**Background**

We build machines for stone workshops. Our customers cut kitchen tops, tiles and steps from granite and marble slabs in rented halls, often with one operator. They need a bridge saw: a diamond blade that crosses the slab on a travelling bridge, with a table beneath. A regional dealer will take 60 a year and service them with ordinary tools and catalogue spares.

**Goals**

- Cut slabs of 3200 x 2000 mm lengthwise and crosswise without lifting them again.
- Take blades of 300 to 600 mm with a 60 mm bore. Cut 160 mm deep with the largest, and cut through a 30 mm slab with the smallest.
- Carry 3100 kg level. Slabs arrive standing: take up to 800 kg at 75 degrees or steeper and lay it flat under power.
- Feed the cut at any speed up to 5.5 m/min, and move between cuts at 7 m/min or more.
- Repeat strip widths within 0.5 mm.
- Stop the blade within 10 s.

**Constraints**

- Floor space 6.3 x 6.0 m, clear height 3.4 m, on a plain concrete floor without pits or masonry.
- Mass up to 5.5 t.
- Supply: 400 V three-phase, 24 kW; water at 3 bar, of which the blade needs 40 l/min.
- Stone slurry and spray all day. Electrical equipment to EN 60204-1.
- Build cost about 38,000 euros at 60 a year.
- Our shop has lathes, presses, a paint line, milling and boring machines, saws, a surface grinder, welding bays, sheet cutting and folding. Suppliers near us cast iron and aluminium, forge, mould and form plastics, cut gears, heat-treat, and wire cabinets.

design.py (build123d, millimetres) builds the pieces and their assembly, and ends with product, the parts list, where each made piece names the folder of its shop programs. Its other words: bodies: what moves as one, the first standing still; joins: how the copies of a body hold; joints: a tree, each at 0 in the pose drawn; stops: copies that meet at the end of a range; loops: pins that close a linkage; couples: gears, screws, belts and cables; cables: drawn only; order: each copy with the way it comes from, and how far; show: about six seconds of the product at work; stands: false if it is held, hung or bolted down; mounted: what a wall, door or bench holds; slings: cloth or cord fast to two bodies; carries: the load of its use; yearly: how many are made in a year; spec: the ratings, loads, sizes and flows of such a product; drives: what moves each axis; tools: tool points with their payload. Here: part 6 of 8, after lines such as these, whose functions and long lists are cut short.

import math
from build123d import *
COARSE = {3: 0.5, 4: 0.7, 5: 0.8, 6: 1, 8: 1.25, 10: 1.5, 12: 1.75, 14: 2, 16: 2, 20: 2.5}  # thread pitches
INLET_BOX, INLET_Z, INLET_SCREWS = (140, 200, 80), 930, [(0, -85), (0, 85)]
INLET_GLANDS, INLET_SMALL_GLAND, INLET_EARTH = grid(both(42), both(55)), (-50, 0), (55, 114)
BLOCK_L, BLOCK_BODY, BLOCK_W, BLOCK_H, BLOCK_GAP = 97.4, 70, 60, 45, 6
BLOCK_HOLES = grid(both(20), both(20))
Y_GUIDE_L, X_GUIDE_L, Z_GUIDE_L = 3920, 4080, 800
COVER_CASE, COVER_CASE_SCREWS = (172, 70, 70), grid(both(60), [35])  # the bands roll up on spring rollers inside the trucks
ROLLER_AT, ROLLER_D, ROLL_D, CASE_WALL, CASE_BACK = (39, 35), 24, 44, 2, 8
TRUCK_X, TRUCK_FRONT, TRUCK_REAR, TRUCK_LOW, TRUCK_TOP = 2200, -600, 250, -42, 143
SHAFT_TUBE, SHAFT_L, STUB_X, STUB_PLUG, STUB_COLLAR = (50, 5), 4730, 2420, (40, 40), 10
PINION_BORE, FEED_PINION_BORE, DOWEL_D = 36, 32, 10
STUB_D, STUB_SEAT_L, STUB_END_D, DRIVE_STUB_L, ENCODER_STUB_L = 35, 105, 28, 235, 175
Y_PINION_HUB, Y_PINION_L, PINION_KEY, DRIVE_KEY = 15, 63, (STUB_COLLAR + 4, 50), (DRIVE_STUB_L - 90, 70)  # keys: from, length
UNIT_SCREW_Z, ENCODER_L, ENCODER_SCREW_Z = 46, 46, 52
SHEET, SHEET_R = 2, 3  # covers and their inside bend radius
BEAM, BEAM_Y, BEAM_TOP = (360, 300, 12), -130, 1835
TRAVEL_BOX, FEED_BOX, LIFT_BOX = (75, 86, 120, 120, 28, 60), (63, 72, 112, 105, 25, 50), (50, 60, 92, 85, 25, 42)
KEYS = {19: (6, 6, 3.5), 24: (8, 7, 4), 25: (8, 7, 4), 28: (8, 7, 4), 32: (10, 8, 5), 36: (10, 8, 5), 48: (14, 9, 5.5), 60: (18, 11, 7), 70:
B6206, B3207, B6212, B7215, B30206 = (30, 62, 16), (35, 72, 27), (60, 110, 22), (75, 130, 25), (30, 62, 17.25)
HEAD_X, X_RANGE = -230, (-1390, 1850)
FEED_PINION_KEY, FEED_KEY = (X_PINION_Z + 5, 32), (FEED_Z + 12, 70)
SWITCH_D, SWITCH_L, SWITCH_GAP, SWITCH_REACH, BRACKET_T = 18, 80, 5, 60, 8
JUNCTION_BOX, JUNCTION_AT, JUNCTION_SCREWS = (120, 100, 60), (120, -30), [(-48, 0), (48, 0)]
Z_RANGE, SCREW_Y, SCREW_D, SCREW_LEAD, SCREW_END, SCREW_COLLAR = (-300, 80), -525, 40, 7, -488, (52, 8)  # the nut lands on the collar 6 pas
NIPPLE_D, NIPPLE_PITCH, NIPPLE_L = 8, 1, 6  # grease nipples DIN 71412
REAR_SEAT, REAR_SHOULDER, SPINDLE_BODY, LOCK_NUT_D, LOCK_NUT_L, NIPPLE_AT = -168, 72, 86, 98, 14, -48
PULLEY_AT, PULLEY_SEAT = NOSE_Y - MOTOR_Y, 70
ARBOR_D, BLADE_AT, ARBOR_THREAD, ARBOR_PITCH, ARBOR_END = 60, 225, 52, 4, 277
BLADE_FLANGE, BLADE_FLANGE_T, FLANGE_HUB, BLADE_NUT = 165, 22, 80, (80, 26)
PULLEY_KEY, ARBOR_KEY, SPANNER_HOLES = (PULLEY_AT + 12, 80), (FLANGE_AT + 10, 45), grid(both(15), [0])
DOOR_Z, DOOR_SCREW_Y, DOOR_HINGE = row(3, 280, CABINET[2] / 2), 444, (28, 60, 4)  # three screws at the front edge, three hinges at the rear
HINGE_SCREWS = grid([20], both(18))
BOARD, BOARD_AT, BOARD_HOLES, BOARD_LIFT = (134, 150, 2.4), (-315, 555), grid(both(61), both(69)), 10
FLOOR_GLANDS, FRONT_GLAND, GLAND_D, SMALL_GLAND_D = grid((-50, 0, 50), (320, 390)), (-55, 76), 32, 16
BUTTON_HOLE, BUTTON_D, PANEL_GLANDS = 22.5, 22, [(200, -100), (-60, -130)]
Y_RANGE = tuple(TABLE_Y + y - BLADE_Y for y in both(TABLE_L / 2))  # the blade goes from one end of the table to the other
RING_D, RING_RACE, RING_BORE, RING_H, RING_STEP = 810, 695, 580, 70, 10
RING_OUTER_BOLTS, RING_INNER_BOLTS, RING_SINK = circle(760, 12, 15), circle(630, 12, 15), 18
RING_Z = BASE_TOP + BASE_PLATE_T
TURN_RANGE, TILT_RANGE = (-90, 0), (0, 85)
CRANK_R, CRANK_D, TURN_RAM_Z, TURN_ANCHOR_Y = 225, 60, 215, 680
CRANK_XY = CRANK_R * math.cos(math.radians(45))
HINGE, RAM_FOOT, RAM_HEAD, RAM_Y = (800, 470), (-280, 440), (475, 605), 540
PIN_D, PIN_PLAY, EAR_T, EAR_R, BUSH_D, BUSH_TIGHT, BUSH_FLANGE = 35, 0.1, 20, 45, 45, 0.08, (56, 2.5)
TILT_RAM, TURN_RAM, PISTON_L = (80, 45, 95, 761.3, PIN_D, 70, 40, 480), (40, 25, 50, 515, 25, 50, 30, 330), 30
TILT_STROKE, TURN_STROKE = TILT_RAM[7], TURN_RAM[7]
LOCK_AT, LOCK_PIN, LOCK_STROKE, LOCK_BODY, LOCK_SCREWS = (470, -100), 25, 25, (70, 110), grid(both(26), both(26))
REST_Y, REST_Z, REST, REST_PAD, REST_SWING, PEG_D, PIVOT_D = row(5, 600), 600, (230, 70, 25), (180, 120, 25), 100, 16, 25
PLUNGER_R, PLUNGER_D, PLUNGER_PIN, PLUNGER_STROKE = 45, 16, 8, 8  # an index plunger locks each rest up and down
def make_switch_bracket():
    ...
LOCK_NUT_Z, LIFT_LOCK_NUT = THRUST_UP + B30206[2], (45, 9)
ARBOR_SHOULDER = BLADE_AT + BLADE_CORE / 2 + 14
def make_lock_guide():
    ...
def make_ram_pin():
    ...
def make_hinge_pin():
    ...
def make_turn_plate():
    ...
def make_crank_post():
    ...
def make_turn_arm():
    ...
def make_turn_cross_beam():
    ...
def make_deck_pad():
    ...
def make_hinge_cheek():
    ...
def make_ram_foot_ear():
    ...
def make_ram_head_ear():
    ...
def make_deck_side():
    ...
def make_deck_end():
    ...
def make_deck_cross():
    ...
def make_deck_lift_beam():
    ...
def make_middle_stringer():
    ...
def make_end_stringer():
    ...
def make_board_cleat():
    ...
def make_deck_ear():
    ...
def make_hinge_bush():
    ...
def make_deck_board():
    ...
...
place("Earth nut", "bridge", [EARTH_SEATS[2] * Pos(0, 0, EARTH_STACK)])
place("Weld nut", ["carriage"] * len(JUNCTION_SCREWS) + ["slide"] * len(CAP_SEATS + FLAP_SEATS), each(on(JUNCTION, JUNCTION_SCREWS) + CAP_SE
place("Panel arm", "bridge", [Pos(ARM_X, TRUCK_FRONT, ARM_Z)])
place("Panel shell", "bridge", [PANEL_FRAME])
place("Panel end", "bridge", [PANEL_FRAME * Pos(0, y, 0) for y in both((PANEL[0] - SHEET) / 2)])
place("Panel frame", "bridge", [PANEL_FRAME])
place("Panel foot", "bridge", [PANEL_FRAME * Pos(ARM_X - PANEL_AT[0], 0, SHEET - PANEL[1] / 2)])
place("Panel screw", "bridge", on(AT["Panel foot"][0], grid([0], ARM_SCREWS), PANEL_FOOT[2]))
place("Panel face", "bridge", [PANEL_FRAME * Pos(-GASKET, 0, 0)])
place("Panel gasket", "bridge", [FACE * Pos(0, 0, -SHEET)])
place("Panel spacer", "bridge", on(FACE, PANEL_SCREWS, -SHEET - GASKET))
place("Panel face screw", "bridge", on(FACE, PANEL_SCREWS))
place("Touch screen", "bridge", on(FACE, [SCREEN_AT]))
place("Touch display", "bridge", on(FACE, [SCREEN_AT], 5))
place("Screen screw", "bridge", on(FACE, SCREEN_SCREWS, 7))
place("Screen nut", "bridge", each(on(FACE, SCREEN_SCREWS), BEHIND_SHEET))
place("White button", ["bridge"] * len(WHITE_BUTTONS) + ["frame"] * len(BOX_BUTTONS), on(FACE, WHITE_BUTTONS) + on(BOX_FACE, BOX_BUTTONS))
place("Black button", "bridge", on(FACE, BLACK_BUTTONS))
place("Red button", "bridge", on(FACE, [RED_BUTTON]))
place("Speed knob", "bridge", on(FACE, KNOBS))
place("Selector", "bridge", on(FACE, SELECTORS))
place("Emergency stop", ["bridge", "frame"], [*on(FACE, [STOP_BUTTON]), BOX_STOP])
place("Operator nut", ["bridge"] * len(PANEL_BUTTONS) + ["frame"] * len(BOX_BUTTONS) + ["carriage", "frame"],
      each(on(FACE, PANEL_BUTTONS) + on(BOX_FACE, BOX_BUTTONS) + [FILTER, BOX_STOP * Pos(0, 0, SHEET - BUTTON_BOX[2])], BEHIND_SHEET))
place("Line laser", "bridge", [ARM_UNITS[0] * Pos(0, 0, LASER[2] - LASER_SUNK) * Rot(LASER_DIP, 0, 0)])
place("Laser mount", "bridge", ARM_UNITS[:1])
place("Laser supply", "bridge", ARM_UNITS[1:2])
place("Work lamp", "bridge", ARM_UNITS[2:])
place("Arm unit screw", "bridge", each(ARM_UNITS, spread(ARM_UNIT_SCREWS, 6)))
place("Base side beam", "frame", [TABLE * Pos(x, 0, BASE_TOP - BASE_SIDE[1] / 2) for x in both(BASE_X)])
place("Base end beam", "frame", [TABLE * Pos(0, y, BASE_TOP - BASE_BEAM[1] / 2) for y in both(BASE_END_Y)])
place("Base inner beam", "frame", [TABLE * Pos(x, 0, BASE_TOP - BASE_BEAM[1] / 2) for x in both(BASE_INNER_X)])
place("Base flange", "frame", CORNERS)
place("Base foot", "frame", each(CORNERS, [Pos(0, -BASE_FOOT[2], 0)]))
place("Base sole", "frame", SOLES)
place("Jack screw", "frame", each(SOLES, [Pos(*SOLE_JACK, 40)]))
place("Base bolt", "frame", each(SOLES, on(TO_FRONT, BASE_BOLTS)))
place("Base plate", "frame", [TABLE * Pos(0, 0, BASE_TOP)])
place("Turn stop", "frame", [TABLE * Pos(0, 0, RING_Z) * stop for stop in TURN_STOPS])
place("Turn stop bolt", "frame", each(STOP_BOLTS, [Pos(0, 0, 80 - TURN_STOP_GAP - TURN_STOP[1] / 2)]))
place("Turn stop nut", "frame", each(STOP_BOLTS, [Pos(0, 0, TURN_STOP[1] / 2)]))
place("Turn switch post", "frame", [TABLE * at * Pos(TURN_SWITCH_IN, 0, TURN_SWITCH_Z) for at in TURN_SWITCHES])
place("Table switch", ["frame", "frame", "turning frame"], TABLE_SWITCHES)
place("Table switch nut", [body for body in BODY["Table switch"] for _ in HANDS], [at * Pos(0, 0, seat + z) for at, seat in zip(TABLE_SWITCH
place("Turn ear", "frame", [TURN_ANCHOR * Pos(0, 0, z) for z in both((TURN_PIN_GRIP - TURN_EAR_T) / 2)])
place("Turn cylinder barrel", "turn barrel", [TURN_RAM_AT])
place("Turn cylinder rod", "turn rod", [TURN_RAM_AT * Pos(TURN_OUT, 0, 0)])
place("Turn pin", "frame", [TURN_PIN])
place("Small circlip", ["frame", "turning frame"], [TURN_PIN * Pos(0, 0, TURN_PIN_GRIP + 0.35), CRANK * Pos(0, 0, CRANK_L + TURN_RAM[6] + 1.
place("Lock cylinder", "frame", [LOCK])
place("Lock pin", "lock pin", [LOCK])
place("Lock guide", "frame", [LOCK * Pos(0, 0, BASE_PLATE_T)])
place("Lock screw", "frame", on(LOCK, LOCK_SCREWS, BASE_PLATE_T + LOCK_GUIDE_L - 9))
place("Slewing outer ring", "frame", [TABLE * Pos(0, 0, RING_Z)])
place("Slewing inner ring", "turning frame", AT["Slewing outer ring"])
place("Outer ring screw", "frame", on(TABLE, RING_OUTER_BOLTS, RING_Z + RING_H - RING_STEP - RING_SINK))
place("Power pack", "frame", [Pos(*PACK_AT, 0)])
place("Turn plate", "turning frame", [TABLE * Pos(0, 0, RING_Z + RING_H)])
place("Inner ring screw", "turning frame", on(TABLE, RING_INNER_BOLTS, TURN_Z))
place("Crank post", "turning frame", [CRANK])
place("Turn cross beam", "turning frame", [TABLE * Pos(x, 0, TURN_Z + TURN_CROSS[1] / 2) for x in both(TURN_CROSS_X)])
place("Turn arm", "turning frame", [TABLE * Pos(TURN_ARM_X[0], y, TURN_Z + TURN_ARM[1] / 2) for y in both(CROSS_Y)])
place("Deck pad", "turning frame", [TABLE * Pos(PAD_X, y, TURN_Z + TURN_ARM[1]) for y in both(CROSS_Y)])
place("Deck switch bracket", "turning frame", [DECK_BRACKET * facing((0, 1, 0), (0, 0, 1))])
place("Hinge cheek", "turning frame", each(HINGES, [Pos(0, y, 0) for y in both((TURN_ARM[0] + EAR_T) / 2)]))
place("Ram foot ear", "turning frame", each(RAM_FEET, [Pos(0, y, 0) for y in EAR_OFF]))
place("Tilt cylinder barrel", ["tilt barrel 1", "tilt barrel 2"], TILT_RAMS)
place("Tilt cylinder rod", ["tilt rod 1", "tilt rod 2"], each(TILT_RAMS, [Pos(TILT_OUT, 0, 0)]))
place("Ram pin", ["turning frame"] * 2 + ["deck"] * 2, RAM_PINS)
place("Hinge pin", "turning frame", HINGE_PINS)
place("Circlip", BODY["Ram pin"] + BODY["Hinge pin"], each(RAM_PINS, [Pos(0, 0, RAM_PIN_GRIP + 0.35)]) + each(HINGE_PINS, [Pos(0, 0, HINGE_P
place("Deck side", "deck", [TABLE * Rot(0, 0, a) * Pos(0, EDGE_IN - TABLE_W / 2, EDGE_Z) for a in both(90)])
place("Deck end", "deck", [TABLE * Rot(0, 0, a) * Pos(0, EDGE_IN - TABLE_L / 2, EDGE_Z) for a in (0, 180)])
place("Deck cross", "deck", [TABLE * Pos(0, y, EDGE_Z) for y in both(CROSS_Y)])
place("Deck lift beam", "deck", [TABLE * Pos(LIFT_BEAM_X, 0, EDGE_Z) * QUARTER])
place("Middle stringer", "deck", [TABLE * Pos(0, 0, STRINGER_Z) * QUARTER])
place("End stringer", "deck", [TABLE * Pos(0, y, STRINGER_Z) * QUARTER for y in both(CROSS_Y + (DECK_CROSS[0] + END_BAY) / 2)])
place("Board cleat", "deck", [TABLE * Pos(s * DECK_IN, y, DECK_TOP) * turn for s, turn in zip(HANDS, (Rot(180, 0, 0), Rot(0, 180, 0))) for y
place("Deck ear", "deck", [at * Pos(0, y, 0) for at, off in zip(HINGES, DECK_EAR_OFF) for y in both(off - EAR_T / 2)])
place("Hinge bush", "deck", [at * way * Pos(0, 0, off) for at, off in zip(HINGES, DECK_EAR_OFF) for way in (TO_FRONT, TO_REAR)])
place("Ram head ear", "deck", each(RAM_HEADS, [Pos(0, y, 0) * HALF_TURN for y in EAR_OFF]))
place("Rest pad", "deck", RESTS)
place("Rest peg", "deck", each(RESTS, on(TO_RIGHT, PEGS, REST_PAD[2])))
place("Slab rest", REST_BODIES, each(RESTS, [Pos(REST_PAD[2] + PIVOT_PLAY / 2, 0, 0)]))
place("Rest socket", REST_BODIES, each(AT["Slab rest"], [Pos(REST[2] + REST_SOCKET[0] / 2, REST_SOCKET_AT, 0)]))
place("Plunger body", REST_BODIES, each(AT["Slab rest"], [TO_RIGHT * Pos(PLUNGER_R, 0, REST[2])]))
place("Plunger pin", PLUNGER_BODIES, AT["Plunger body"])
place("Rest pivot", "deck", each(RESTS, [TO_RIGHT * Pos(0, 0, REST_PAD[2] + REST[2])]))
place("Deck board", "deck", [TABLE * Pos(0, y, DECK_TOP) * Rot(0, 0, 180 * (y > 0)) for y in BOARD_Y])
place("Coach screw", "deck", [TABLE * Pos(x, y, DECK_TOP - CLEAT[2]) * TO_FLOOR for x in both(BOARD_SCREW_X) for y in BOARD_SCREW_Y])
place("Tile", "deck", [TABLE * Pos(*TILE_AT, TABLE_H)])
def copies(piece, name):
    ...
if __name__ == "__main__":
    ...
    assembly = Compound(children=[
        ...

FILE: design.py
        *copies(make_lock_cylinder(), "Lock cylinder"),  # Lock cylinder
        *copies(make_lock_pin(), "Lock pin"),  # Lock pin
        *copies(make_lock_guide(), "Lock guide"),  # Lock guide
        *copies(make_cap_screw(8, 90), "Lock screw"),  # Lock screw
        *copies(make_slewing_outer_ring(), "Slewing outer ring"),  # Slewing outer ring
        *copies(make_slewing_inner_ring(), "Slewing inner ring"),  # Slewing inner ring
        *copies(make_cap_screw(16, 60), "Outer ring screw"),  # Outer ring screw
        *copies(make_power_pack(), "Power pack"),  # Power pack
        *copies(make_turn_plate(), "Turn plate"),  # Turn plate
        *copies(make_cap_screw(16, 50), "Inner ring screw"),  # Inner ring screw
        *copies(make_crank_post(), "Crank post"),  # Crank post
        *copies(make_turn_cross_beam(), "Turn cross beam"),  # Turn cross beam
        *copies(make_turn_arm(), "Turn arm"),  # Turn arm
        *copies(make_deck_pad(), "Deck pad"),  # Deck pad
        *copies(make_switch_bracket(), "Deck switch bracket"),  # Deck switch bracket
        *copies(make_hinge_cheek(), "Hinge cheek"),  # Hinge cheek
        *copies(make_ram_foot_ear(), "Ram foot ear"),  # Ram foot ear
        *copies(make_ram_barrel(TILT_RAM), "Tilt cylinder barrel"),  # Tilt cylinder barrel
        *copies(make_ram_rod(TILT_RAM), "Tilt cylinder rod"),  # Tilt cylinder rod
        *copies(make_ram_pin(), "Ram pin"),  # Ram pin
        *copies(make_hinge_pin(), "Hinge pin"),  # Hinge pin
        *copies(make_circlip(PIN_D), "Circlip"),  # Circlip
        *copies(make_deck_side(), "Deck side"),  # Deck side
        *copies(make_deck_end(), "Deck end"),  # Deck end
        *copies(make_deck_cross(), "Deck cross"),  # Deck cross
        *copies(make_deck_lift_beam(), "Deck lift beam"),  # Deck lift beam
        *copies(make_middle_stringer(), "Middle stringer"),  # Middle stringer
        *copies(make_end_stringer(), "End stringer"),  # End stringer
        *copies(make_board_cleat(), "Board cleat"),  # Board cleat
        *copies(make_deck_ear(), "Deck ear"),  # Deck ear
        *copies(make_hinge_bush(), "Hinge bush"),  # Hinge bush
        *copies(make_ram_head_ear(), "Ram head ear"),  # Ram head ear
        *copies(make_rest_pad(), "Rest pad"),  # Rest pad
        *copies(make_rest_peg(), "Rest peg"),  # Rest peg
        *copies(make_slab_rest(), "Slab rest"),  # Slab rest
        *copies(make_rest_socket(), "Rest socket"),  # Rest socket
        *copies(make_plunger_body(), "Plunger body"),  # Plunger body
        *copies(make_plunger_pin(), "Plunger pin"),  # Plunger pin
        *copies(make_shoulder_screw(), "Rest pivot"),  # Rest pivot
        *copies(make_deck_board(), "Deck board"),  # Deck board
        *copies(make_bolt(8, 50), "Coach screw"),  # Coach screw
        *copies(make_tile(), "Tile"),  # Tile
    ])

# ---- The product
# Screws on shafts, head and guard go in with thread-locking compound
# The anchors go 170 into the concrete, and their nuts draw up against it; only what stands above the floor is drawn
WHITE, GREEN, COVER_GREEN, OLIVE, PALE = "#ecece8 paint", "#8b9884 paint", "#a9b5a0 paint", "#6f775e paint", "#cfdcb6 paint"
YELLOW, ORANGE, BEIGE, KHAKI, SILVER = "#f2a50f paint", "#e58a0c plastic", "#c6bfa2 paint", "#a69f78 paint", "#b9b6b0 paint"
BLACK, GREY_PLASTIC = "blackened steel", "#b8bab8 plastic"
S235, S355, C45, IRON, ALUMINIUM = "mild steel S235", "structural steel S355", "steel C45", "cast iron", "aluminium 6061-T6"
TRAVEL_UNIT = "worm reducer 075, 100:1, 180 N m, with IEC 90S brake motor 400 V 1.1 kW 1420 rpm"
FEED_UNIT = "worm reducer 063, 60:1, 135 N m, with IEC 90S motor 400 V 1.1 kW 1420 rpm"
LIFT_UNIT = "worm reducer 050, 10:1, 44 N m, with IEC 80 brake motor 400 V 0.75 kW 1400 rpm"
MAIN_UNIT = "IEC foot motor 180M B3, 18.5 kW, 1460 rpm, 400/690 V, 36 A"
SCREW_UNIT, ENCODER_UNIT = "lead screw Tr40 x 7, 760 long, with bronze flange nut and stop collar", "hollow-shaft incremental encoder, 28 bore, 5000 lines, 24 V"
TILT_UNIT = "hydraulic cylinder 80/45 x 480, cushioned, eye ends for 35 mm pins, with load-holding valves on both ports, 180 bar"
TURN_UNIT, LOCK_UNIT = "hydraulic cylinder 40/25 x 330, eye ends for 25 mm pins, with load-holding valve, 180 bar", "hydraulic block cylinder 40/25 x 25 with locating pin and 24 V end switches, 160 bar"
RING_UNIT = "four-point ball slewing bearing 580 x 810 x 70, sealed"
PLUNGER_UNIT = "spring index plunger M16 x 1.5, pin 8, stroke 8"
LASER_UNIT = "green line laser 5 V 0.3 A, 5 mW, class 2M, fan 40 degrees, in a sealed housing with a lockable ball mount and cross slide"
COVER_UNIT, BAND_GREEN = "spring roll-up way cover, band 166 wide, 4200 draw", "#b4bfac plastic"
SUPPLY_CHAIN_UNIT = "drag chain 40 x 90, 2310 long, with strain relief combs in its end brackets"
CHAIN_UNIT = "drag chain 40 x 90, 3000 long"


def made(folder, finish, material=S235, **more):
    return {"folder": folder, "material": material, "finish": finish, **more}


def iso(name, finish="zinc steel"):
    return {"bought": name, "finish": finish}


def unit(name, material, finish, grams, threads=None, **more):
    return {"bought": name, "material": material, "finish": finish, "grams": grams, **({"threads": threads} if threads else {}), **more}


def male(d, z0, z1, pitch=None):
    return [{"male": True, "d": d, "pitch": pitch or COARSE[d], "from": [0, 0, z0], "to": [0, 0, z1]}]


def female(d, points, z0, z1, pitch=None):
    return [{"male": False, "d": d, "pitch": pitch or COARSE[d], "from": [*p, z0], "to": [*p, z1]} for p in points]


def radial(d, r0, r1, z):
    return [{"male": False, "d": d, "pitch": COARSE[d], "from": [-r0, 0, z], "to": [-r1, 0, z]}]


def guide(length, block=False):
    name = f"profile rail and carriages 30, standard, {length} long, 38.7 kN"
    return unit(name, "bearing steel", "ground steel", 880, female(8, BLOCK_HOLES, BLOCK_H, BLOCK_H - 12)) if block else unit(name, "bearing steel", "ground steel", round(4.47 * length))


def key(d, length):
    w, h, _ = KEYS[d]
    return unit(f"parallel key DIN 6885 A {w} x {h} x {length}", C45, "steel", round(w * h * length * 0.0075))


def ring(name, grams):
    return unit(name, "bearing steel", "ground steel", grams)


def operator(name, finish):
    return unit(name, "PA6 V0", finish, 60, male(BUTTON_D, 0, -18, 1))


BUFFER = unit("rubber buffer 25 x 20 with stud M6", "rubber NR", "black rubber", 20, male(6, 0, -10))
PIECES = {
    # Leg frames
    "Foot plate": made("foot_plate", WHITE),
    "Leg flange": made("leg_flange", WHITE),
    "Leg web": made("leg_web", WHITE),
    "Leg gusset": made("leg_gusset", WHITE),
    "Tie": made("tie", WHITE),
    "Top beam lower flange": made("top_beam_lower_flange", WHITE),
    "Top beam web": made("top_beam_web", WHITE),
    "Top beam upper flange": made("top_beam_upper_flange", WHITE),
    "Top beam stiffener": made("top_beam_stiffener", WHITE),
    "Top beam end": made("top_beam_end", WHITE),
    "Supply tray": made("supply_tray", WHITE),
    "Inlet plate": made("inlet_plate", WHITE),
    "Inlet box": unit("mains inlet box with isolator, 400 V 63 A, IP65", "PC V0", GREY_PLASTIC, 1800, female(GLAND_D, INLET_GLANDS, INLET_BOX[2], INLET_BOX[2] - 15, 1.5) + female(SMALL_GLAND_D, [INLET_SMALL_GLAND], INLET_BOX[2], INLET_BOX[2] - 15, 1.5)),
    "Inlet screw": iso("ISO4762 M6x14"),
    "Anchor": unit("floor anchor M20, the part above the floor", "steel", "zinc steel", 160, male(20, 0, -65)),
    "Anchor nut": iso("ISO4032 M20", BLACK),
    "Levelling stud": iso("ROD M16x120", BLACK),
    "Stud lock nut": iso("ISO4032 M16", BLACK),
    "Levelling nut": iso("ISO4032 M16", BLACK),
    "Rail nut": iso("ISO4032 M16", BLACK),
    # Side rails
    "Rail flange": made("rail_flange", GREEN),
    "Rail web": made("rail_web", GREEN),
    "Rail rib": made("rail_rib", GREEN),
    "Rail deck": made("rail_deck", GREEN),
    "Travel stop": made("travel_stop", GREEN),
    "Rail wall": made("rail_wall", COVER_GREEN),
    "Rail end": made("rail_end", GREEN),
    "Limit flag": made("limit_flag", GREEN),
    "Button box": made("button_box", PALE),
    "Button box pillar": made("button_box_pillar", PALE),
    "Button box face": made("button_box_face", "#dd9a55 paint"),
    "Button box gasket": unit("self-adhesive foam sealing strip 3 x 3, 590 long", "EPDM foam", "black rubber", 1),
    "Button box screw": iso("ISO7380 M5x10"),
    "Small gland": unit("cable gland M16 x 1.5", "PA6", "black plastic", 8, male(SMALL_GLAND_D, 0, -12, 1.5)),
    "Small gland nut": unit("gland lock nut M16 x 1.5", "PA6", "black plastic", 1, female(SMALL_GLAND_D, [(0, 0)], 0, 5, 1.5)),
    "Travel guide": guide(Y_GUIDE_L),
    "Travel block": guide(Y_GUIDE_L, block=True),
    "Travel guide screw": iso("ISO4762 M8x25"),
    "Travel rack": made("travel_rack", "steel", C45),
    "Travel rack bolt": iso("ISO4017 M8x25"),
    "Rail cover": unit(COVER_UNIT, "PVC-coated fabric", BAND_GREEN, 700),
    "Rear rail cover": unit(COVER_UNIT, "PVC-coated fabric", BAND_GREEN, 700),
    "Cover case": unit(COVER_UNIT, "steel", "zinc steel", 1400, [{"male": False, "d": 6, "pitch": COARSE[6], "from": [x, 0, z], "to": [x, CASE_BACK, z]} for x, z in COVER_CASE_SCREWS]),
    "Cover case screw": iso("ISO7380 M6x16", OLIVE),
    "Travel buffer": BUFFER,
    "Cover clamp": made("cover_clamp", "zinc steel"),
    "Cover clamp screw": iso("ISO7380 M8x12", BLACK),
    # Trucks, cross shaft and travel drive
    "Saddle": made("saddle", OLIVE),
    "Saddle spacer": made("saddle_spacer", BLACK),
    "Cheek shim": made("cheek_shim", "zinc steel"),
    "Saddle screw": iso("ISO4762 M8x80"),
    "Truck inner plate": made("truck_inner_plate", OLIVE),
    "Truck cheek": made("truck_cheek", OLIVE),
    "Truck end wall": made("truck_end_wall", OLIVE),
    "Truck top": made("truck_top", OLIVE),
    "Truck lid": made("truck_lid", OLIVE),
    "Truck lid screw": iso("ISO7380 M5x10"),
    "Supply hanger": made("supply_hanger", OLIVE),
    "Supply shelf": made("supply_shelf", OLIVE),
    "Cheek screw": iso("ISO4762 M12x35"),
    "Bearing unit housing": unit("flange bearing unit UCF210", "cast iron", "#3b5f8a paint", 1800),
    "Bearing unit insert": unit("flange bearing unit UCF210", "bearing steel", "ground steel", 800, radial(6, 31, SHAFT_TUBE[0] / 2, UNIT_SCREW_Z)),
    "Bearing unit screw": iso("ISO4762 M14x35"),
    "Cross shaft": made("cross_shaft", OLIVE),
    "Shaft coupling": unit("metal bellows coupling with clamp hubs, 300 N m, bores 50 and 40", "steel", BLACK, 3800),
    "Drive stub": made("drive_stub", "steel", C45),
    "Encoder stub": made("encoder_stub", "steel", C45),
    "Travel pinion key": key(PINION_BORE, PINION_KEY[1]),
    "Travel pinion": made("travel_pinion", "steel", C45),
    "Shaft bearing inner ring": ring("double-row angular contact ball bearing 3207-2RS", 190),
    "Shaft bearing outer ring": ring("double-row angular contact ball bearing 3207-2RS", 250),
    "Shaft hub": made("shaft_hub", OLIVE, IRON),
    "Shaft hub screw": iso("ISO4762 M8x25"),
    "Travel drive key": key(STUB_END_D, DRIVE_KEY[1]),
    "Travel reducer": unit(TRAVEL_UNIT, "aluminium", SILVER, 6000),
    "Travel worm wheel": unit(TRAVEL_UNIT, "bronze", "bronze", 2600),
    "Travel motor": unit(TRAVEL_UNIT, "aluminium", SILVER, 9000),
    "Travel brake": unit(TRAVEL_UNIT, "steel", BLACK, 2600),
    "Travel rotor": unit(TRAVEL_UNIT, "steel", "steel", 4200),
    "Travel reducer screw": iso("ISO4762 M8x130"),
    "Encoder": unit(ENCODER_UNIT, "aluminium", "black paint", 350),
    "Encoder hub": unit(ENCODER_UNIT, "stainless steel", "steel", 200, radial(6, 20, STUB_END_D / 2, ENCODER_SCREW_Z)),
    "Encoder screw": iso("ISO4762 M8x16"),
    "Collar set screw": iso("ISO4026 M6x6", BLACK),
    "Splash plate": made("splash_plate", YELLOW),
    "Truck plug": iso("ISO4017 M20x20", OLIVE),
    "Splash plate screw": iso("ISO7380 M8x16", YELLOW),
    "Hood": made("hood", BEIGE),
    "Hood end": made("hood_end", BEIGE),
    "Hood lug": made("hood_lug", BEIGE),
    "Hood screw": iso("ISO4762 M8x16"),
    # Bridge beam
    "Bridge beam": made("bridge_beam", OLIVE),
    "Feed way": made("feed_way", OLIVE),
    "Upper face bar": made("upper_face_bar", OLIVE),
    "Middle face bar": made("middle_face_bar", OLIVE),
    "Lower face bar": made("lower_face_bar", OLIVE),
    "Beam flange": made("beam_flange", OLIVE),
    "Beam screw": iso("ISO4762 M16x45"),
    "Beam dowel": unit("dowel pin ISO 8734 10 m6 x 40", "steel", "ground steel", 25),
    "Buffer post": made("buffer_post", OLIVE),
    "Feed buffer": BUFFER,
    "Tray arm": made("tray_arm", OLIVE),
    "Chain tray": made("chain_tray", OLIVE),
    "Stop track": made("stop_track", "stainless steel", "stainless steel 304"),
    "Track strip": made("track_strip", OLIVE),
    "Track screw": iso("ISO10642 M5x20", BLACK),
    "Stop block": made("stop_block", YELLOW),
    "Stop block screw": iso("ISO4026 M6x25", BLACK),
    "Feed guide": guide(X_GUIDE_L),
    "Feed block": guide(X_GUIDE_L, block=True),
    "Feed guide screw": iso("ISO4762 M8x25"),
    "Feed rack": made("feed_rack", "steel", C45),
    "Feed rack screw": iso("ISO4762 M8x40"),
    "Left bellows": unit("pleated way cover 450 x 130, 33 folds", "PVC-coated fabric", ORANGE, 2500),
    "Right bellows": unit("pleated way cover 450 x 130, 33 folds, right", "PVC-coated fabric", ORANGE, 2500),
    "Drag chain lower run": unit(CHAIN_UNIT, "PA6-GF30", "black plastic", 2600),
    "Drag chain upper run": unit(CHAIN_UNIT, "PA6-GF30", "black plastic", 2400),
    "Supply chain lower run": unit(SUPPLY_CHAIN_UNIT, "PA6-GF30", "black plastic", 2200),
    "Supply chain upper run": unit(SUPPLY_CHAIN_UNIT, "PA6-GF30", "black plastic", 1600),
    "Chain screw": iso("ISO4762 M6x16"),
    "Chain arm screw": iso("ISO4762 M6x20"),
    "Chain nut": iso("ISO4032 M6"),
    # Carriage, feed drive and lift drive
    "Carriage base": made("carriage_base", YELLOW),
    "Carriage front": made("carriage_front", YELLOW),
    "Apron rib": made("apron_rib", YELLOW),
    "Carriage web": made("carriage_web", YELLOW),
    "Carriage end": made("carriage_end", YELLOW),
    "Carriage rear": made("carriage_rear", YELLOW),
    "Side box band": made("side_box_band", YELLOW),
    "Side box front": made("side_box_front", YELLOW),
    "Switch bracket": made("switch_bracket", YELLOW),
    "Chain post": made("chain_post", YELLOW),
    "Chain arm": made("chain_arm", YELLOW),
    "Feed block screw": iso("ISO4762 M8x40"),
    "Carriage lid": made("carriage_lid", YELLOW),
    "Lid screw": iso("ISO7380 M5x10"),
    "Junction box": unit("sensor junction box, 8 ways, IP67", "PBT", GREY_PLASTIC, 300),
    "Junction box screw": iso("ISO4762 M5x16"),
    "Oiler": unit("hand-pull way oiler, 0.18 l", "aluminium", "#d9d4c8 paint", 600),
    "Oiler screw": iso("ISO4762 M5x12"),
    "Oil distributor": unit("metering oil distributor, 10 ways, for 4 mm lines", "brass", "brass", 500),
    "Distributor screw": iso("ISO4762 M6x16"),
    "Water filter": unit("bulkhead water strainer M22 x 1", "brass", "brass", 320, male(BUTTON_D, 0, -16, 1)),
    "Proximity switch": unit("inductive proximity switch M18, 8 mm, 24 V PNP NC", "brass", "nickel", 90, male(SWITCH_D, 1, SWITCH_L - 8, 1)),
    "Switch nut": unit("lock nut M18 x 1", "brass", "nickel", 8, female(SWITCH_D, [(0, 0)], 0, 4, 1)),
    "Feed pedestal": made("feed_pedestal", "aluminium", ALUMINIUM),
    "Pedestal screw": iso("ISO4762 M8x30"),
    "Feed bearing inner ring": ring("ball bearing 6206-2RS", 80),
    "Feed bearing outer ring": ring("ball bearing 6206-2RS", 120),
    "Feed shaft": made("feed_shaft", "steel", C45),
    "Feed pinion key": key(FEED_PINION_BORE, FEED_PINION_KEY[1]),
    "Feed pinion": made("feed_pinion", "steel", C45),
    "Feed drive key": key(FEED_BOX[4], FEED_KEY[1]),
    "Feed reducer": unit(FEED_UNIT, "aluminium", SILVER, 4200),
    "Feed worm wheel": unit(FEED_UNIT, "bronze", "bronze", 1800),
    "Feed motor": unit(FEED_UNIT, "aluminium", SILVER, 9000),
    "Feed rotor": unit(FEED_UNIT, "steel", "steel", 3900),
    "Feed reducer screw": iso("ISO4762 M8x120"),
    "Feed shaft washer": unit("shaft end washer 9 x 36 x 3", "steel", "zinc steel", 22),
    "Feed shaft screw": iso("ISO4762 M8x20"),
    "Thrust housing": made("thrust_housing", YELLOW, IRON),
    "Thrust housing screw": iso("ISO4762 M10x40"),
    "Thrust bearing cone": ring("taper roller bearing 30206", 150),
    "Thrust bearing cup": ring("taper roller bearing 30206", 80),
    "Lift screw seal": unit("shaft seal 40 x 62 x 10 with dust lip", "rubber NBR", "black rubber", 25),
    "Lift screw": unit(SCREW_UNIT, "steel C45", "steel", 5600, male(B30206[0], LOCK_NUT_Z, LOCK_NUT_Z + 11, 1.5)),
    "Lift screw lock nut": unit("bearing lock nut KMK 6 with locking screw, M30 x 1.5", "steel", "steel", 60, female(B30206[0], [(0, 0)], 0, 9, 1.5)),
    "Lift drive key": key(LIFT_BOX[4], LIFT_KEY[1]),
    "Lift reducer": unit(LIFT_UNIT, "aluminium", SILVER, 2400),
    "Lift worm wheel": unit(LIFT_UNIT, "bronze", "bronze", 1000),
    "Lift motor": unit(LIFT_UNIT, "aluminium", SILVER, 7000),
    "Lift brake": unit(LIFT_UNIT, "steel", BLACK, 1800),
    "Lift rotor": unit(LIFT_UNIT, "steel", "steel", 2900),
    "Lift reducer screw": iso("ISO4762 M8x100"),
    # Slide
    "Lift nut": unit(SCREW_UNIT, "bronze", "bronze", 1900),
    "Lift nut screw": iso("ISO4762 M8x35"),
    "Lift guide": guide(Z_GUIDE_L),
    "Lift block": guide(Z_GUIDE_L, block=True),
    "Block pad": made("block_pad", YELLOW),
    "Lift guide screw": iso("ISO4762 M8x25"),
    "Lift block screw": iso("ISO4762 M8x40"),
    "Slide column": made("slide_column", YELLOW),
    "Lift way": made("lift_way", YELLOW),
    "Slide skin": made("slide_skin", YELLOW),
    "Headstock": made("headstock", YELLOW),
    "Motor plate": made("motor_plate", YELLOW),
    "Motor gusset": made("motor_gusset", YELLOW),
    "Nut shelf": made("nut_shelf", YELLOW),
    "Shroud boss": made("shroud_boss", YELLOW),
    "Guard standoff": made("guard_standoff", YELLOW),
    "Shroud": made("shroud", YELLOW),
    "Lower shroud": made("lower_shroud", YELLOW),
    "Shroud floor": made("shroud_floor", YELLOW),
    "Shroud screw": iso("ISO7380 M8x16", YELLOW),
    "Shroud cap": made("shroud_cap", YELLOW, "ABS"),
    "Cap screw": iso("ISO7380 M5x12", YELLOW),
    "Cap washer": iso("ISO7089 M5"),
    "Limit rod holder": made("limit_rod_holder", YELLOW),
    "Holder screw": iso("ISO4762 M8x30"),
    "Limit rod": made("limit_rod", "stainless steel", "stainless steel 304"),
    "Rod set screw": iso("ISO4026 M6x8", BLACK),
    "Limit dog": made("limit_dog", "zinc steel"),
    "Dog knob": unit("ball knob 30 with stud M8 x 16", "bakelite", "#c81e14 plastic", 25, male(8, 0, -DOG_STUD - 0.25)),
    # Spindle, motor and belts
    "Spindle housing": made("spindle_housing", YELLOW, IRON),
    "Spindle housing screw": iso("ISO4762 M10x40"),
    "Spindle": made("spindle", "steel", "alloy steel 42CrMo4", threads=male(ARBOR_THREAD, ARBOR_SHOULDER + 4, ARBOR_END, ARBOR_PITCH)),
    "Front bearing inner ring": ring("angular contact ball bearing 7215 B, paired back to back", 540),
    "Front bearing outer ring": ring("angular contact ball bearing 7215 B, paired back to back", 660),
    "Rear bearing inner ring": ring("ball bearing 6212-2RS", 350),
    "Rear bearing outer ring": ring("ball bearing 6212-2RS", 430),
    "Spindle lock nut": unit("bearing lock nut KMK 15 with locking screw, M75 x 2", "steel", "steel", 330, female(B7215[0], [(0, 0)], 0, LOCK_NUT_L, 2)),
    "Front cap": made("front_cap", YELLOW, IRON),
    "Spindle seal": unit("shaft seal 72 x 95 x 10 with dust lip", "rubber NBR", "black rubber", 45),
    "Spindle V-ring": unit("V-ring seal VA-70, for shafts 68 to 73", "rubber NBR", "black rubber", 12),
    "Grease nipple": unit("grease nipple DIN 71412 A M8 x 1", "steel", "zinc steel", 5, male(NIPPLE_D, 0, -NIPPLE_L, NIPPLE_PITCH)),
    "Rear cap": made("rear_cap", YELLOW, IRON),
    "Bearing cap screw": iso("ISO4762 M8x25"),
    "Spindle key": key(ARBOR_D, ARBOR_KEY[1]),
    "Pulley key": key(PULLEY_SEAT, PULLEY_KEY[1]),
    "Spindle pulley": made("spindle_pulley", "cast iron", IRON),
    "Motor pulley": made("motor_pulley", "cast iron", IRON),
    "Pulley set screw": iso("ISO4026 M8x16", BLACK),
    "Belt": unit("V-belt SPA 3550", "rubber CR", "black rubber", 420),
    "Main motor": unit(MAIN_UNIT, "cast iron", "#5d6e78 paint", 125000),
    "Main rotor": unit(MAIN_UNIT, "steel", "steel", 45000),
    "Jacking stud": iso("ROD M12x130"),
    "Jacking nut": iso("ISO4032 M12"),
    "Motor nut": iso("ISO4032 M12"),
    "Inner flange": made("inner_flange", YELLOW, C45),
    "Blade": unit("segmented diamond blade for granite, 300 x 3.2 x 60", "steel", "#5a463c paint", 1400),
    "Outer flange": made("outer_flange", YELLOW, C45),

    "Blade nut": unit("thin hexagon nut ISO 8675 M52 x 4, left-handed", "steel", BLACK, 700, female(ARBOR_THREAD, [(0, 0)], 0, BLADE_NUT[1], ARBOR_PITCH)),
    # Blade guard and water
    "Guard back": made("guard_back", YELLOW),
    "Pulley chin": made("pulley_chin", YELLOW),
    "Guard lug": made("guard_lug", YELLOW),
    "Guard screw": iso("ISO7380 M10x25", "stainless steel"),
    "Guard rim": made("guard_rim", YELLOW),
    "Guard front": made("guard_front", YELLOW),
    "Hub cover": made("hub_cover", YELLOW),
    "Guard rim screw": iso("ISO7380 M8x16", YELLOW),
    "Splash flap": made("splash_flap", "#dcc0a8 rubber", "rubber EPDM"),
    "Flap strip": made("flap_strip", YELLOW),
    "Flap screw": iso("ISO7380 M5x16", "stainless steel"),
    "Water manifold": made("water_manifold", YELLOW, "stainless steel 304"),
    "Water valve": unit("ball valve with hose tail 19, M20 x 1.5", "brass", "nickel", 220, male(20, 0, -12, 1.5)),
    "Nozzle": unit("jointed coolant hose 220 with nozzle, bore 8, M12 x 1", "acetal", "#4a3480 plastic", 40, male(12, 0, 8, 1)),
    # Cabinet
    "Cabinet post": made("cabinet_post", OLIVE),
    "Cabinet seat": made("cabinet_seat", PALE),
    "Cabinet body": made("cabinet_body", PALE),
    "Door post": made("door_post", PALE),
    "Cabinet end": made("cabinet_end", PALE, "steel DC01"),
    "Chassis boss": made("chassis_boss", PALE),
    "Cabinet screw": iso("ISO4762 M8x12"),
    "Chassis": made("chassis", "zinc steel"),
    "Chassis screw": iso("ISO4762 M6x12"),
    "Din rail": unit("top-hat rail TS35 x 7.5, 600 long", "steel", "zinc steel", 200),
    "Long din rail": unit("top-hat rail TS35 x 7.5, 760 long", "steel", "zinc steel", 250),
    "Duct": unit("slotted wiring duct 30 x 60, 760 long", "PVC", GREY_PLASTIC, 250),
    "Din rail screw": iso("ISO7380 M5x8"),
    "Inverter": unit("frequency inverter 400 V 1.5 kW, 4.1 A", "PC-ABS V0", "#30343a plastic", 1400),
    "Main breaker": unit("moulded-case circuit breaker, 3 poles, 400 V 63 A, with 300 mA residual-current trip", "PA6-GF30 V0", GREY_PLASTIC, 1100),
    "Motor starter": unit("motor protection switch, 400 V, 6.3 to 10 A", "PA6-GF30 V0", GREY_PLASTIC, 300),
    "Pump starter": unit("motor protection switch, 400 V, 2.5 to 4 A", "PA6-GF30 V0", GREY_PLASTIC, 300),
    "Control breaker": unit("miniature circuit breaker, 2 poles, 400 V, C 4 A", "PA6 V0", GREY_PLASTIC, 230),
    "Power supply": unit("DIN rail power supply 400 V to 24 V 10 A", "aluminium", "aluminium", 1000),
    "Contactor": unit("contactor 400 V 50 A AC-3, coil 24 V", "PA6-GF30 V0", "#e4e4e0 plastic", 900),
    "Overload relay": unit("thermal overload relay 400 V, 17 to 25 A, with rail base", "PA6-GF30 V0", "#e4e4e0 plastic", 400),
    "Spindle brake": unit("DC injection motor brake 400 V 60 A, with its own contactor", "PC-ABS V0", "#30343a plastic", 900),
    "PLC": unit("PLC 24 V, 36 inputs with encoder counter, 24 outputs, RS-485", "PC-ABS V0", "#30343a plastic", 800),
    "Safety relay": unit("two-channel safety relay 24 V, four contacts of 8 A", "PA6 V0", "#e8c520 plastic", 200),
    "Terminal row": unit("row of 32 rail terminals, 10 mm2, 800 V 57 A, with earth terminals", "PA6 V0", GREY_PLASTIC, 650),
    "Signal terminal row": unit("row of 60 rail terminals, 2.5 mm2, 24 A", "PA6 V0", GREY_PLASTIC, 450),
    "Board standoff": unit("hexagon standoff M3 x 10, male and female", "brass", "nickel", 2, male(3, 0, -5) + female(3, [(0, 0)], BOARD_LIFT, BOARD_LIFT - 6)),
    "Power board": made("power_board", "green", "FR4"),
    "Board screw": iso("ISO4762 M3x6"),
    "Gland": unit("cable gland M32 x 1.5 with the sealing insert for its cables", "PA6", "black plastic", 30, male(GLAND_D, 0, -12, 1.5)),
    "Gland nut": unit("gland lock nut M32 x 1.5", "PA6", "black plastic", 6, female(GLAND_D, [(0, 0)], 0, 6, 1.5)),
    "Cabinet cover": made("cabinet_cover", PALE),
    "Door gasket": unit("self-adhesive foam sealing strip 8 x 3, 2990 long", "EPDM foam", "black rubber", 12),
    "Door hinge": unit("weld-on butt hinge 60 x 56, one leaf tapped M5", "steel", PALE, 120, [{"male": False, "d": 5, "pitch": COARSE[5], "from": [x, 0, z], "to": [x, DOOR_HINGE[2], z]} for x, z in HINGE_SCREWS]),
    "Door hinge screw": iso("ISO7380 M5x8", "stainless steel"),
    "Door spacer": unit("spacer washer 5.3 x 10 x 2", "stainless steel 304", "stainless steel", 1),
    "Filter fan": unit("snap-in filter fan 24 V 6 W, 100 m3/h, IP54, for a cut-out 125 x 125", "PC-ABS V0", GREY_PLASTIC, 450),
    "Outlet filter": unit("snap-in outlet filter, IP54, for a cut-out 125 x 125", "PC-ABS V0", GREY_PLASTIC, 150),
    "Cabinet cover screw": iso("ISO7380 M5x10"),
    "Earth screw": iso("ISO4762 M6x10"),
    "Earth lug": unit("ring terminal M6, 10 mm2", "copper", "tin", 0.8),
    "Earth washer": unit("toothed lock washer DIN 6798 A 6.4", "spring steel", "zinc steel", 0.3),
    "Earth nut": iso("ISO4032 M6"),
    "Weld nut": unit("hexagon weld nut DIN 929 M5", "steel", "steel", 2, female(5, [(0, 0)], -0.7, 4)),
    # Control panel and laser
    "Panel arm": made("panel_arm", OLIVE),
    "Panel shell": made("panel_shell", PALE),
    "Panel end": made("panel_end", PALE),
    "Panel frame": made("panel_frame", PALE),
    "Panel foot": made("panel_foot", PALE),
    "Panel screw": iso("ISO4762 M8x16"),
    "Panel face": made("panel_face", "#dc930a paint"),
    "Panel gasket": unit("self-adhesive foam sealing strip 5 x 3, 1590 long", "EPDM foam", "black rubber", 4),
    "Panel spacer": unit("spacer washer 5.3 x 10 x 2", "stainless steel 304", "stainless steel", 1),
    "Panel face screw": iso("ISO7380 M5x10"),
    "Touch screen": unit("touch panel 7 inch, 24 V 8 W", "PC-ABS V0", "#2a2020 plastic", 600),
    "Touch display": unit("touch panel 7 inch, 24 V 8 W", "PET", "#e6dfd6 plastic", 40),
    "Screen screw": iso("ISO4762 M4x16", BLACK),
    "Screen nut": iso("ISO4032 M4"),
    "White button": operator("push button 22 mm, white, 1 NO, 24 V 3 A", "#eee8dc plastic"),
    "Black button": operator("push button 22 mm, black, 1 NO, 24 V 3 A", "black plastic"),
    "Red button": operator("push button 22 mm, red, 1 NC, 24 V 3 A", "#e02814 plastic"),
    "Speed knob": operator("potentiometer 22 mm with knob, 10 k", "black plastic"),
    "Selector": operator("selector switch 22 mm, 2 NO, 24 V 3 A", "#a8a4a0 plastic"),
    "Emergency stop": operator("emergency stop 22 mm, mushroom head, 2 NC, 24 V 3 A", "#9a1c18 plastic"),
    "Operator nut": unit("panel nut M22 x 1", "brass", "nickel", 10, female(BUTTON_D, [(0, 0)], 0, 6, 1)),
    "Line laser": unit(LASER_UNIT, "aluminium", "black paint", 60),
    "Laser mount": unit(LASER_UNIT, "aluminium", "#b4b0b8 paint", 460),
    "Laser supply": unit("laser driver 24 V to 5 V 2 A, IP65", "ABS V0", "#ece6d8 plastic", 200),
    "Work lamp": unit("LED work lamp 24 V 5 W, IP67", "aluminium", "black paint", 400),
    "Arm unit screw": iso("ISO4762 M5x12"),
    # Table base
    "Base side beam": made("base_side_beam", OLIVE),
    "Base end beam": made("base_end_beam", OLIVE),
    "Base inner beam": made("base_inner_beam", OLIVE),
    "Base flange": made("base_flange", OLIVE),
    "Base foot": made("base_foot", OLIVE),
    "Base sole": made("base_sole", OLIVE),
    "Jack screw": iso("ISO4017 M16x40"),
    "Base bolt": iso("ISO4017 M12x35"),
    "Base plate": made("base_plate", OLIVE),
    "Turn stop": made("turn_stop", OLIVE),
    "Turn stop bolt": iso("ISO4017 M12x80"),
    "Turn stop nut": iso("ISO4032 M12"),
    "Turn switch post": made("turn_switch_post", OLIVE),
    "Table switch": unit("inductive proximity switch M18, 8 mm, 24 V PNP NO, IP68", "brass", "nickel", 90, male(SWITCH_D, 1, SWITCH_L - 8, 1)),
    "Table switch nut": unit("lock nut M18 x 1", "brass", "nickel", 8, female(SWITCH_D, [(0, 0)], 0, 4, 1)),
    "Turn ear": made("turn_ear", OLIVE, S355),
    "Turn cylinder barrel": unit(TURN_UNIT, "steel", "black paint", 3600),
    "Turn cylinder rod": unit(TURN_UNIT, "steel, hard chromed", "chrome", 2300),
    "Turn pin": made("turn_pin", "zinc steel", C45),
    "Small circlip": unit("external circlip DIN 471 25 x 1.2", "spring steel", BLACK, 2, flexible=True),
    "Lock cylinder": unit(LOCK_UNIT, "steel", "black paint", 3200),
    "Lock pin": unit(LOCK_UNIT, "steel, hard chromed", "chrome", 950),
    "Lock guide": made("lock_guide", "bronze", "phosphor bronze"),
    "Lock screw": iso("ISO4762 M8x90"),
    "Slewing outer ring": unit(RING_UNIT, "bearing steel", BLACK, 55000),
    "Slewing inner ring": unit(RING_UNIT, "bearing steel", BLACK, 50000, female(16, RING_INNER_BOLTS, RING_H, RING_H - 30)),
    "Outer ring screw": iso("ISO4762 M16x60"),
    "Power pack": unit("hydraulic power pack 400 V 1.5 kW, 120 bar, 6 l/min, 40 l, three size 6 4/3 valves with two 24 V coils each and throttles, unloaded at rest", "steel", GREEN, 75000),
    # Turning frame
    "Turn plate": made("turn_plate", OLIVE, S355),
    "Inner ring screw": iso("ISO4762 M16x50"),
    "Crank post": made("crank_post", OLIVE, S355),
    "Turn cross beam": made("turn_cross_beam", OLIVE, S355),
    "Turn arm": made("turn_arm", OLIVE),
    "Deck pad": made("deck_pad", OLIVE),
    "Deck switch bracket": made("switch_bracket", OLIVE),
    "Hinge cheek": made("hinge_cheek", OLIVE, S355),
    "Ram foot ear": made("ram_foot_ear", OLIVE, S355),
    "Tilt cylinder barrel": unit(TILT_UNIT, "steel", "black paint", 15400),
    "Tilt cylinder rod": unit(TILT_UNIT, "steel, hard chromed", "chrome", 11000),
    "Ram pin": made("ram_pin", "zinc steel", C45),
    "Hinge pin": made("hinge_pin", "zinc steel", C45),
    "Circlip": unit("external circlip DIN 471 35 x 1.5", "spring steel", BLACK, 4, flexible=True),
    # Deck
    "Deck side": made("deck_side", KHAKI),
    "Deck end": made("deck_end", KHAKI),
    "Deck cross": made("deck_cross", KHAKI),
    "Deck lift beam": made("deck_lift_beam", KHAKI, S355),
    "Middle stringer": made("middle_stringer", KHAKI),
    "End stringer": made("end_stringer", KHAKI),
    "Board cleat": made("board_cleat", KHAKI),
    "Deck ear": made("deck_ear", KHAKI, S355),
    "Hinge bush": made("hinge_bush", "bronze", "phosphor bronze"),
    "Ram head ear": made("ram_head_ear", KHAKI, S355),
    "Rest pad": made("rest_pad", KHAKI),
    "Rest peg": made("rest_peg", KHAKI),
    "Slab rest": made("slab_rest", KHAKI, S355),
    "Rest socket": made("rest_socket", KHAKI),
    "Plunger body": unit(PLUNGER_UNIT, "stainless steel 304", "stainless steel", 45, male(PLUNGER_D, 0, -PLUNGER_THREAD, 1.5)),
    "Plunger pin": unit(PLUNGER_UNIT, "stainless steel 304", "black plastic", 30),
    "Rest pivot": unit("shoulder screw 25 x 25, M20", "steel", "zinc steel", 280, male(20, -REST[2], 1 - REST[2] - REST_PAD[2])),
    "Deck board": made("deck_board", "pine", "pine"),
    "Coach screw": unit("coach screw DIN 571 8 x 50", "stainless steel 304", "stainless steel", 20, male(8, -5, -50, -3.6)),
    "Tile": unit("granite tile 470 x 1140 x 20", "granite", "#7d6a52 paint", 29000, prop=True),
}
PIECES["Lock cylinder"]["threads"] = female(8, LOCK_SCREWS, 0, -16)

def named(name, where=None):
    """A piece's copies and their places; where picks some of them by position."""
    return [(f"{name}-{k + 1}", at) for k, at in enumerate(AT[name]) if where is None or where(at.position)]


def all_of(*names, where=None):
    return [copy for name in names for copy, _ in named(name, where)]


def xyz(v):
    return [round(c, 4) + 0 for c in Vector(v)]


def point(frame, x=0, y=0, z=0):
    return xyz((frame * Pos(x, y, z)).position)


def heading(frame, way):
    return xyz((frame * Pos(*way)).position - frame.position)


def near(frame, reach):
    return lambda p: (p - frame.position).length < reach


def on_side(s):
    return lambda p: p.X * s > 0


def above(z):
    return lambda p: p.Z > z


def below(z):
    return lambda p: p.Z < z


def joined(how, name, *others, count=1, where=None):
    """Each copy of a piece is joined to the nearest copy of each other piece."""
    return [[copy, mate, how] for other in others for copy, at in named(name, where)
            for mate, _ in sorted(named(other), key=lambda c: (c[1].position - at.position).length)[:count]]


def welded(name, *others, **more):
    return joined("weld", name, *others, **more)


def on_carriage(p):
    return abs(p.X) < TRUCK_X / 2


def on_truck(p):
    return not on_carriage(p)


def at_any(frames):
    return lambda p: any(near(frame, 2 * SHEET)(p) for frame in frames)


NUT_SHEETS = {"Carriage lid": on(JUNCTION, JUNCTION_SCREWS), "Shroud": CAP_SEATS, "Guard rim": FLAP_SEATS}
SWITCHGEAR = ("Inverter", "Main breaker", "Motor starter", "Pump starter", "Control breaker", "Power supply", "Contactor", "Overload relay", "Spindle brake", "PLC", "Safety relay", "Terminal row", "Signal terminal row")
BODIES = {"frame": []}
for piece_name, carriers in BODY.items():
    for copy_name, carrier in zip(all_of(piece_name), carriers):
        BODIES.setdefault(carrier, []).append(copy_name)

JOINS = [
    # Leg frames and rails
    *welded("Top beam web", "Top beam lower flange", "Top beam upper flange"),
    *welded("Top beam stiffener", "Top beam web", "Top beam lower flange", "Top beam upper flange"),
    *welded("Top beam end", "Top beam lower flange", "Top beam upper flange"),
    *welded("Leg web", "Top beam lower flange", "Foot plate"),
    *welded("Leg flange", "Leg web", "Top beam lower flange", "Foot plate"),
    *welded("Leg gusset", "Leg flange", "Foot plate"),
    *welded("Tie", "Leg web", count=2),
    *welded("Supply tray", "Top beam lower flange"),
    *welded("Inlet plate", "Leg web"),
    *welded("Rail web", "Rail flange", "Rail deck"),
    *welded("Rail rib", "Rail web", "Rail flange", "Rail deck"),
    *welded("Rail end", "Rail flange", "Rail deck"),
    *welded("Travel stop", "Rail deck"),
    *welded("Limit flag", "Rail deck"),
    *welded("Button box", "Rail end"),
    *welded("Button box pillar", "Rail end"),
    *welded("Rail wall", "Rail deck"),
    *welded("Rail wall", "Rail end", count=2),
    *joined("glue", "Button box gasket", "Button box face"),
    # Bridge
    *welded("Truck end wall", "Truck inner plate", "Truck cheek", "Truck top"),
    *welded("Truck top", "Truck inner plate", "Truck cheek"),
    *welded("Supply hanger", "Truck cheek", "Supply shelf"),
    *joined("clamp", "Shaft coupling", "Cross shaft"),
    *joined("clamp", "Drive stub", "Shaft coupling"),
    *joined("clamp", "Encoder stub", "Shaft coupling"),
    *joined("press", "Shaft bearing outer ring", "Shaft hub"),
    *welded("Hood end", "Hood"),
    *welded("Hood lug", "Hood end"),
    *welded("Beam flange", "Bridge beam", "Upper face bar", "Middle face bar", "Lower face bar"),
    *[join for name in ("Upper face bar", "Middle face bar", "Lower face bar", "Feed way", "Buffer post", "Tray arm") for join in welded(name, "Bridge beam")],
    *welded("Tray arm", "Chain tray"),
    *welded("Switch bracket", "Truck cheek", where=on_truck),
    *welded("Cabinet post", "Truck top", "Cabinet seat"),
    *welded("Panel arm", "Truck end wall"),
    *welded("Cabinet end", "Cabinet body"),
    *welded("Chassis boss", "Cabinet body"),
    *welded("Door post", "Cabinet body", "Cabinet end"),
    *welded("Door hinge", "Cabinet end"),
    *joined("glue", "Door gasket", "Cabinet cover"),
    *welded("Panel end", "Panel shell", "Panel frame"),
    *welded("Panel frame", "Panel shell"),
    *welded("Panel foot", "Panel shell"),
    *joined("glue", "Panel gasket", "Panel face"),
    *joined("press", "Beam dowel", "Truck inner plate"),
    *joined("press", "Shaft bearing inner ring", "Drive stub", where=on_side(-1)),
    *joined("press", "Shaft bearing inner ring", "Encoder stub", where=on_side(1)),
    *joined("snap", "Filter fan", "Cabinet cover"),
    *joined("snap", "Outlet filter", "Cabinet cover"),
    *joined("glue", "Touch display", "Touch screen"),
    *[[copy, rail, "snap"] for name in SWITCHGEAR for copy, at in named(name) for rail, seat in named("Din rail") + named("Long din rail") if abs(at.position.Z - seat.position.Z) < 1],
    *[[band, *all_of("Cover clamp", where=near(at, 10)), "clamp"] for band, at in named("Rail cover") + named("Rear rail cover")],
    *[[band, case, "linked"] for band, case in zip(all_of("Rail cover", "Rear rail cover"), all_of("Cover case"))],
    ["Left bellows-1", "Truck inner plate-1", "glue"], ["Left bellows-1", "Carriage end-1", "glue"],
    ["Right bellows-1", "Truck inner plate-2", "glue"], ["Right bellows-1", "Carriage end-2", "glue"],
    # Carriage and slide
    *welded("Carriage front", "Carriage base"),
    *welded("Carriage end", "Carriage base", "Carriage front", "Carriage rear"),
    *welded("Carriage rear", "Carriage base"),
    *welded("Apron rib", "Carriage front"),
    *welded("Carriage web", "Carriage base", "Carriage front", "Carriage rear"),
    *welded("Block pad", "Carriage base", where=above(BEAM_TOP)),
    *welded("Block pad", "Carriage front", where=below(BEAM_TOP)),
    *welded("Side box band", "Carriage front", "Side box front"),
    *welded("Switch bracket", "Carriage front", where=on_carriage),
    *welded("Chain post", "Carriage rear", "Chain arm"),
    *joined("press", "Feed bearing outer ring", "Feed pedestal"),
    *joined("press", "Feed bearing inner ring", "Feed shaft"),
    *joined("press", "Thrust bearing cup", "Thrust housing"),
    *joined("press", "Thrust bearing cone", "Lift screw"),
    *joined("press", "Lift screw seal", "Thrust housing"),
    *welded("Slide column", "Slide skin", "Headstock", "Motor plate", "Nut shelf"),
    *welded("Slide skin", "Nut shelf", "Motor plate"),
    *welded("Lift way", "Slide column"),
    *welded("Shroud floor", "Lower shroud"),
    *welded("Motor gusset", "Slide column", "Motor plate"),
    *welded("Shroud boss", "Slide column"),
    *welded("Guard standoff", "Headstock"),
    *joined("press", "Front bearing inner ring", "Spindle"),
    *joined("press", "Rear bearing inner ring", "Spindle"),
    *joined("press", "Spindle seal", "Front cap"),
    *joined("press", "Spindle V-ring", "Spindle"),
    *welded("Pulley chin", "Guard back"),
    *welded("Guard lug", "Guard back"),
    *welded("Guard front", "Guard rim", "Hub cover"),
    *welded("Water manifold", "Guard rim"),
    *[[nut, f"{sheet}-1", "weld"] for sheet, seats in NUT_SHEETS.items() for nut in all_of("Weld nut", where=at_any(seats))],
    # Table
    *welded("Base end beam", "Base side beam", "Base inner beam", count=2),
    *welded("Base flange", "Base side beam"),
    *welded("Base foot", "Base sole"),
    *welded("Base inner beam", "Base plate"),
    *welded("Turn ear", "Base end beam"),
    *welded("Turn stop", "Base plate"),
    *welded("Turn switch post", "Base plate"),
    *welded("Deck switch bracket", "Turn arm"),
    *welded("Crank post", "Turn plate"),
    *welded("Turn cross beam", "Turn plate"),
    *welded("Turn cross beam", "Turn arm", count=2),
    *welded("Deck pad", "Turn arm"),
    *welded("Hinge cheek", "Turn arm"),
    *welded("Ram foot ear", "Turn cross beam"),
    *welded("Deck end", "Deck side", count=2),
    *welded("Deck cross", "Deck side", count=2),
    *welded("Deck cross", "Deck lift beam", "Middle stringer", "End stringer"),
    *welded("End stringer", "Deck end"),
    *welded("Board cleat", "Deck side"),
    *welded("Deck ear", "Deck cross"),
    *welded("Ram head ear", "Deck lift beam"),
    *welded("Rest pad", "Deck side"),
    *welded("Rest peg", "Rest pad"),
    *welded("Rest socket", "Slab rest"),
    *joined("press", "Hinge bush", "Deck ear"),
    *joined("rests", "Tile", "Deck board", count=3),
]

X, Y, Z = [1, 0, 0], [0, 1, 0], [0, 0, 1]
MINUS_X, MINUS_Y, MINUS_Z = [-1, 0, 0], [0, -1, 0], [0, 0, -1]
PARKED = Y_RANGE[1]  # the bridge stands on its rear switch while the table turns or tilts


def joint(name, kind, carrier, moves, at, axis, span=None, **more):
    return {"name": name, "type": kind, "on": carrier, "moves": moves, "at": point(at), "axis": axis, **({"range": list(span)} if span else {}), **more}


JOINTS = [
    joint("travel", "slide", "frame", "bridge", AT["Travel block"][-1], Y, Y_RANGE),
    joint("cross shaft", "hinge", "bridge", "cross shaft", OUTWARD[0], MINUS_X),
    joint("travel rotor", "hinge", "bridge", "travel rotor", TRAVEL_MOTOR, heading(TRAVEL_MOTOR, Z)),
    joint("feed", "slide", "bridge", "carriage", AT["Feed block"][0], X, X_RANGE),
    joint("feed shaft", "hinge", "carriage", "feed shaft", FEED, Z),
    joint("feed rotor", "hinge", "carriage", "feed rotor", FEED_MOTOR, heading(FEED_MOTOR, Z)),
    joint("lift", "slide", "carriage", "slide", AT["Lift block"][0], Z, Z_RANGE),
    joint("lift screw", "hinge", "carriage", "lift screw", LIFT, Z),
    joint("lift rotor", "hinge", "carriage", "lift rotor", LIFT_MOTOR, heading(LIFT_MOTOR, Z)),
    joint("spindle", "hinge", "slide", "spindle", SPINDLE, Y),
    joint("main rotor", "hinge", "slide", "main rotor", MOTOR, Y),
    joint("lock", "slide", "frame", "lock pin", LOCK, Z, (-LOCK_STROKE, 0)),
    joint("turn", "hinge", "frame", "turning frame", TABLE * Pos(0, 0, RING_Z + RING_H / 2), Z, TURN_RANGE, after={"lock": -LOCK_STROKE}),
    joint("turn barrel", "hinge", "frame", "turn barrel", TURN_ANCHOR, Z),
    joint("turn rod", "slide", "turn barrel", "turn rod", TURN_ANCHOR, heading(TURN_RAM_AT, X), (-TURN_OUT, TURN_STROKE - TURN_OUT)),
    joint("tilt", "hinge", "turning frame", "deck", TABLE * Pos(HINGE[0], 0, HINGE[1]), Y, TILT_RANGE, after={"travel": PARKED, "lock": -LOCK_STROKE, "turn": TURN_RANGE[0]}),
    *[joint(f"tilt barrel {k + 1}", "hinge", "turning frame", f"tilt barrel {k + 1}", at, Y) for k, at in enumerate(TILT_RAMS)],
    *[joint(f"tilt rod {k + 1}", "slide", f"tilt barrel {k + 1}", f"tilt rod {k + 1}", at, heading(at, X), (-TILT_OUT, TILT_STROKE - TILT_OUT)) for k, at in enumerate(TILT_RAMS)],
    *[joint(rest, "hinge", "deck", rest, at, X, (0, REST_SWING), after={pin: PLUNGER_STROKE}) for rest, pin, at in zip(REST_BODIES, PLUNGER_BODIES, AT["Slab rest"])],
    *[joint(pin, "slide", rest, pin, at, X, (0, PLUNGER_STROKE)) for rest, pin, at in zip(REST_BODIES, PLUNGER_BODIES, AT["Plunger pin"])],
]
LOOPS = [
    {"between": ["turn rod", "turning frame"], "at": point(TABLE, CRANK_XY, CRANK_XY, TURN_RAM_Z), "axis": Z},
    *[{"between": [f"tilt rod {k + 1}", "deck"], "at": point(at), "axis": Y} for k, at in enumerate(RAM_HEADS)],
]
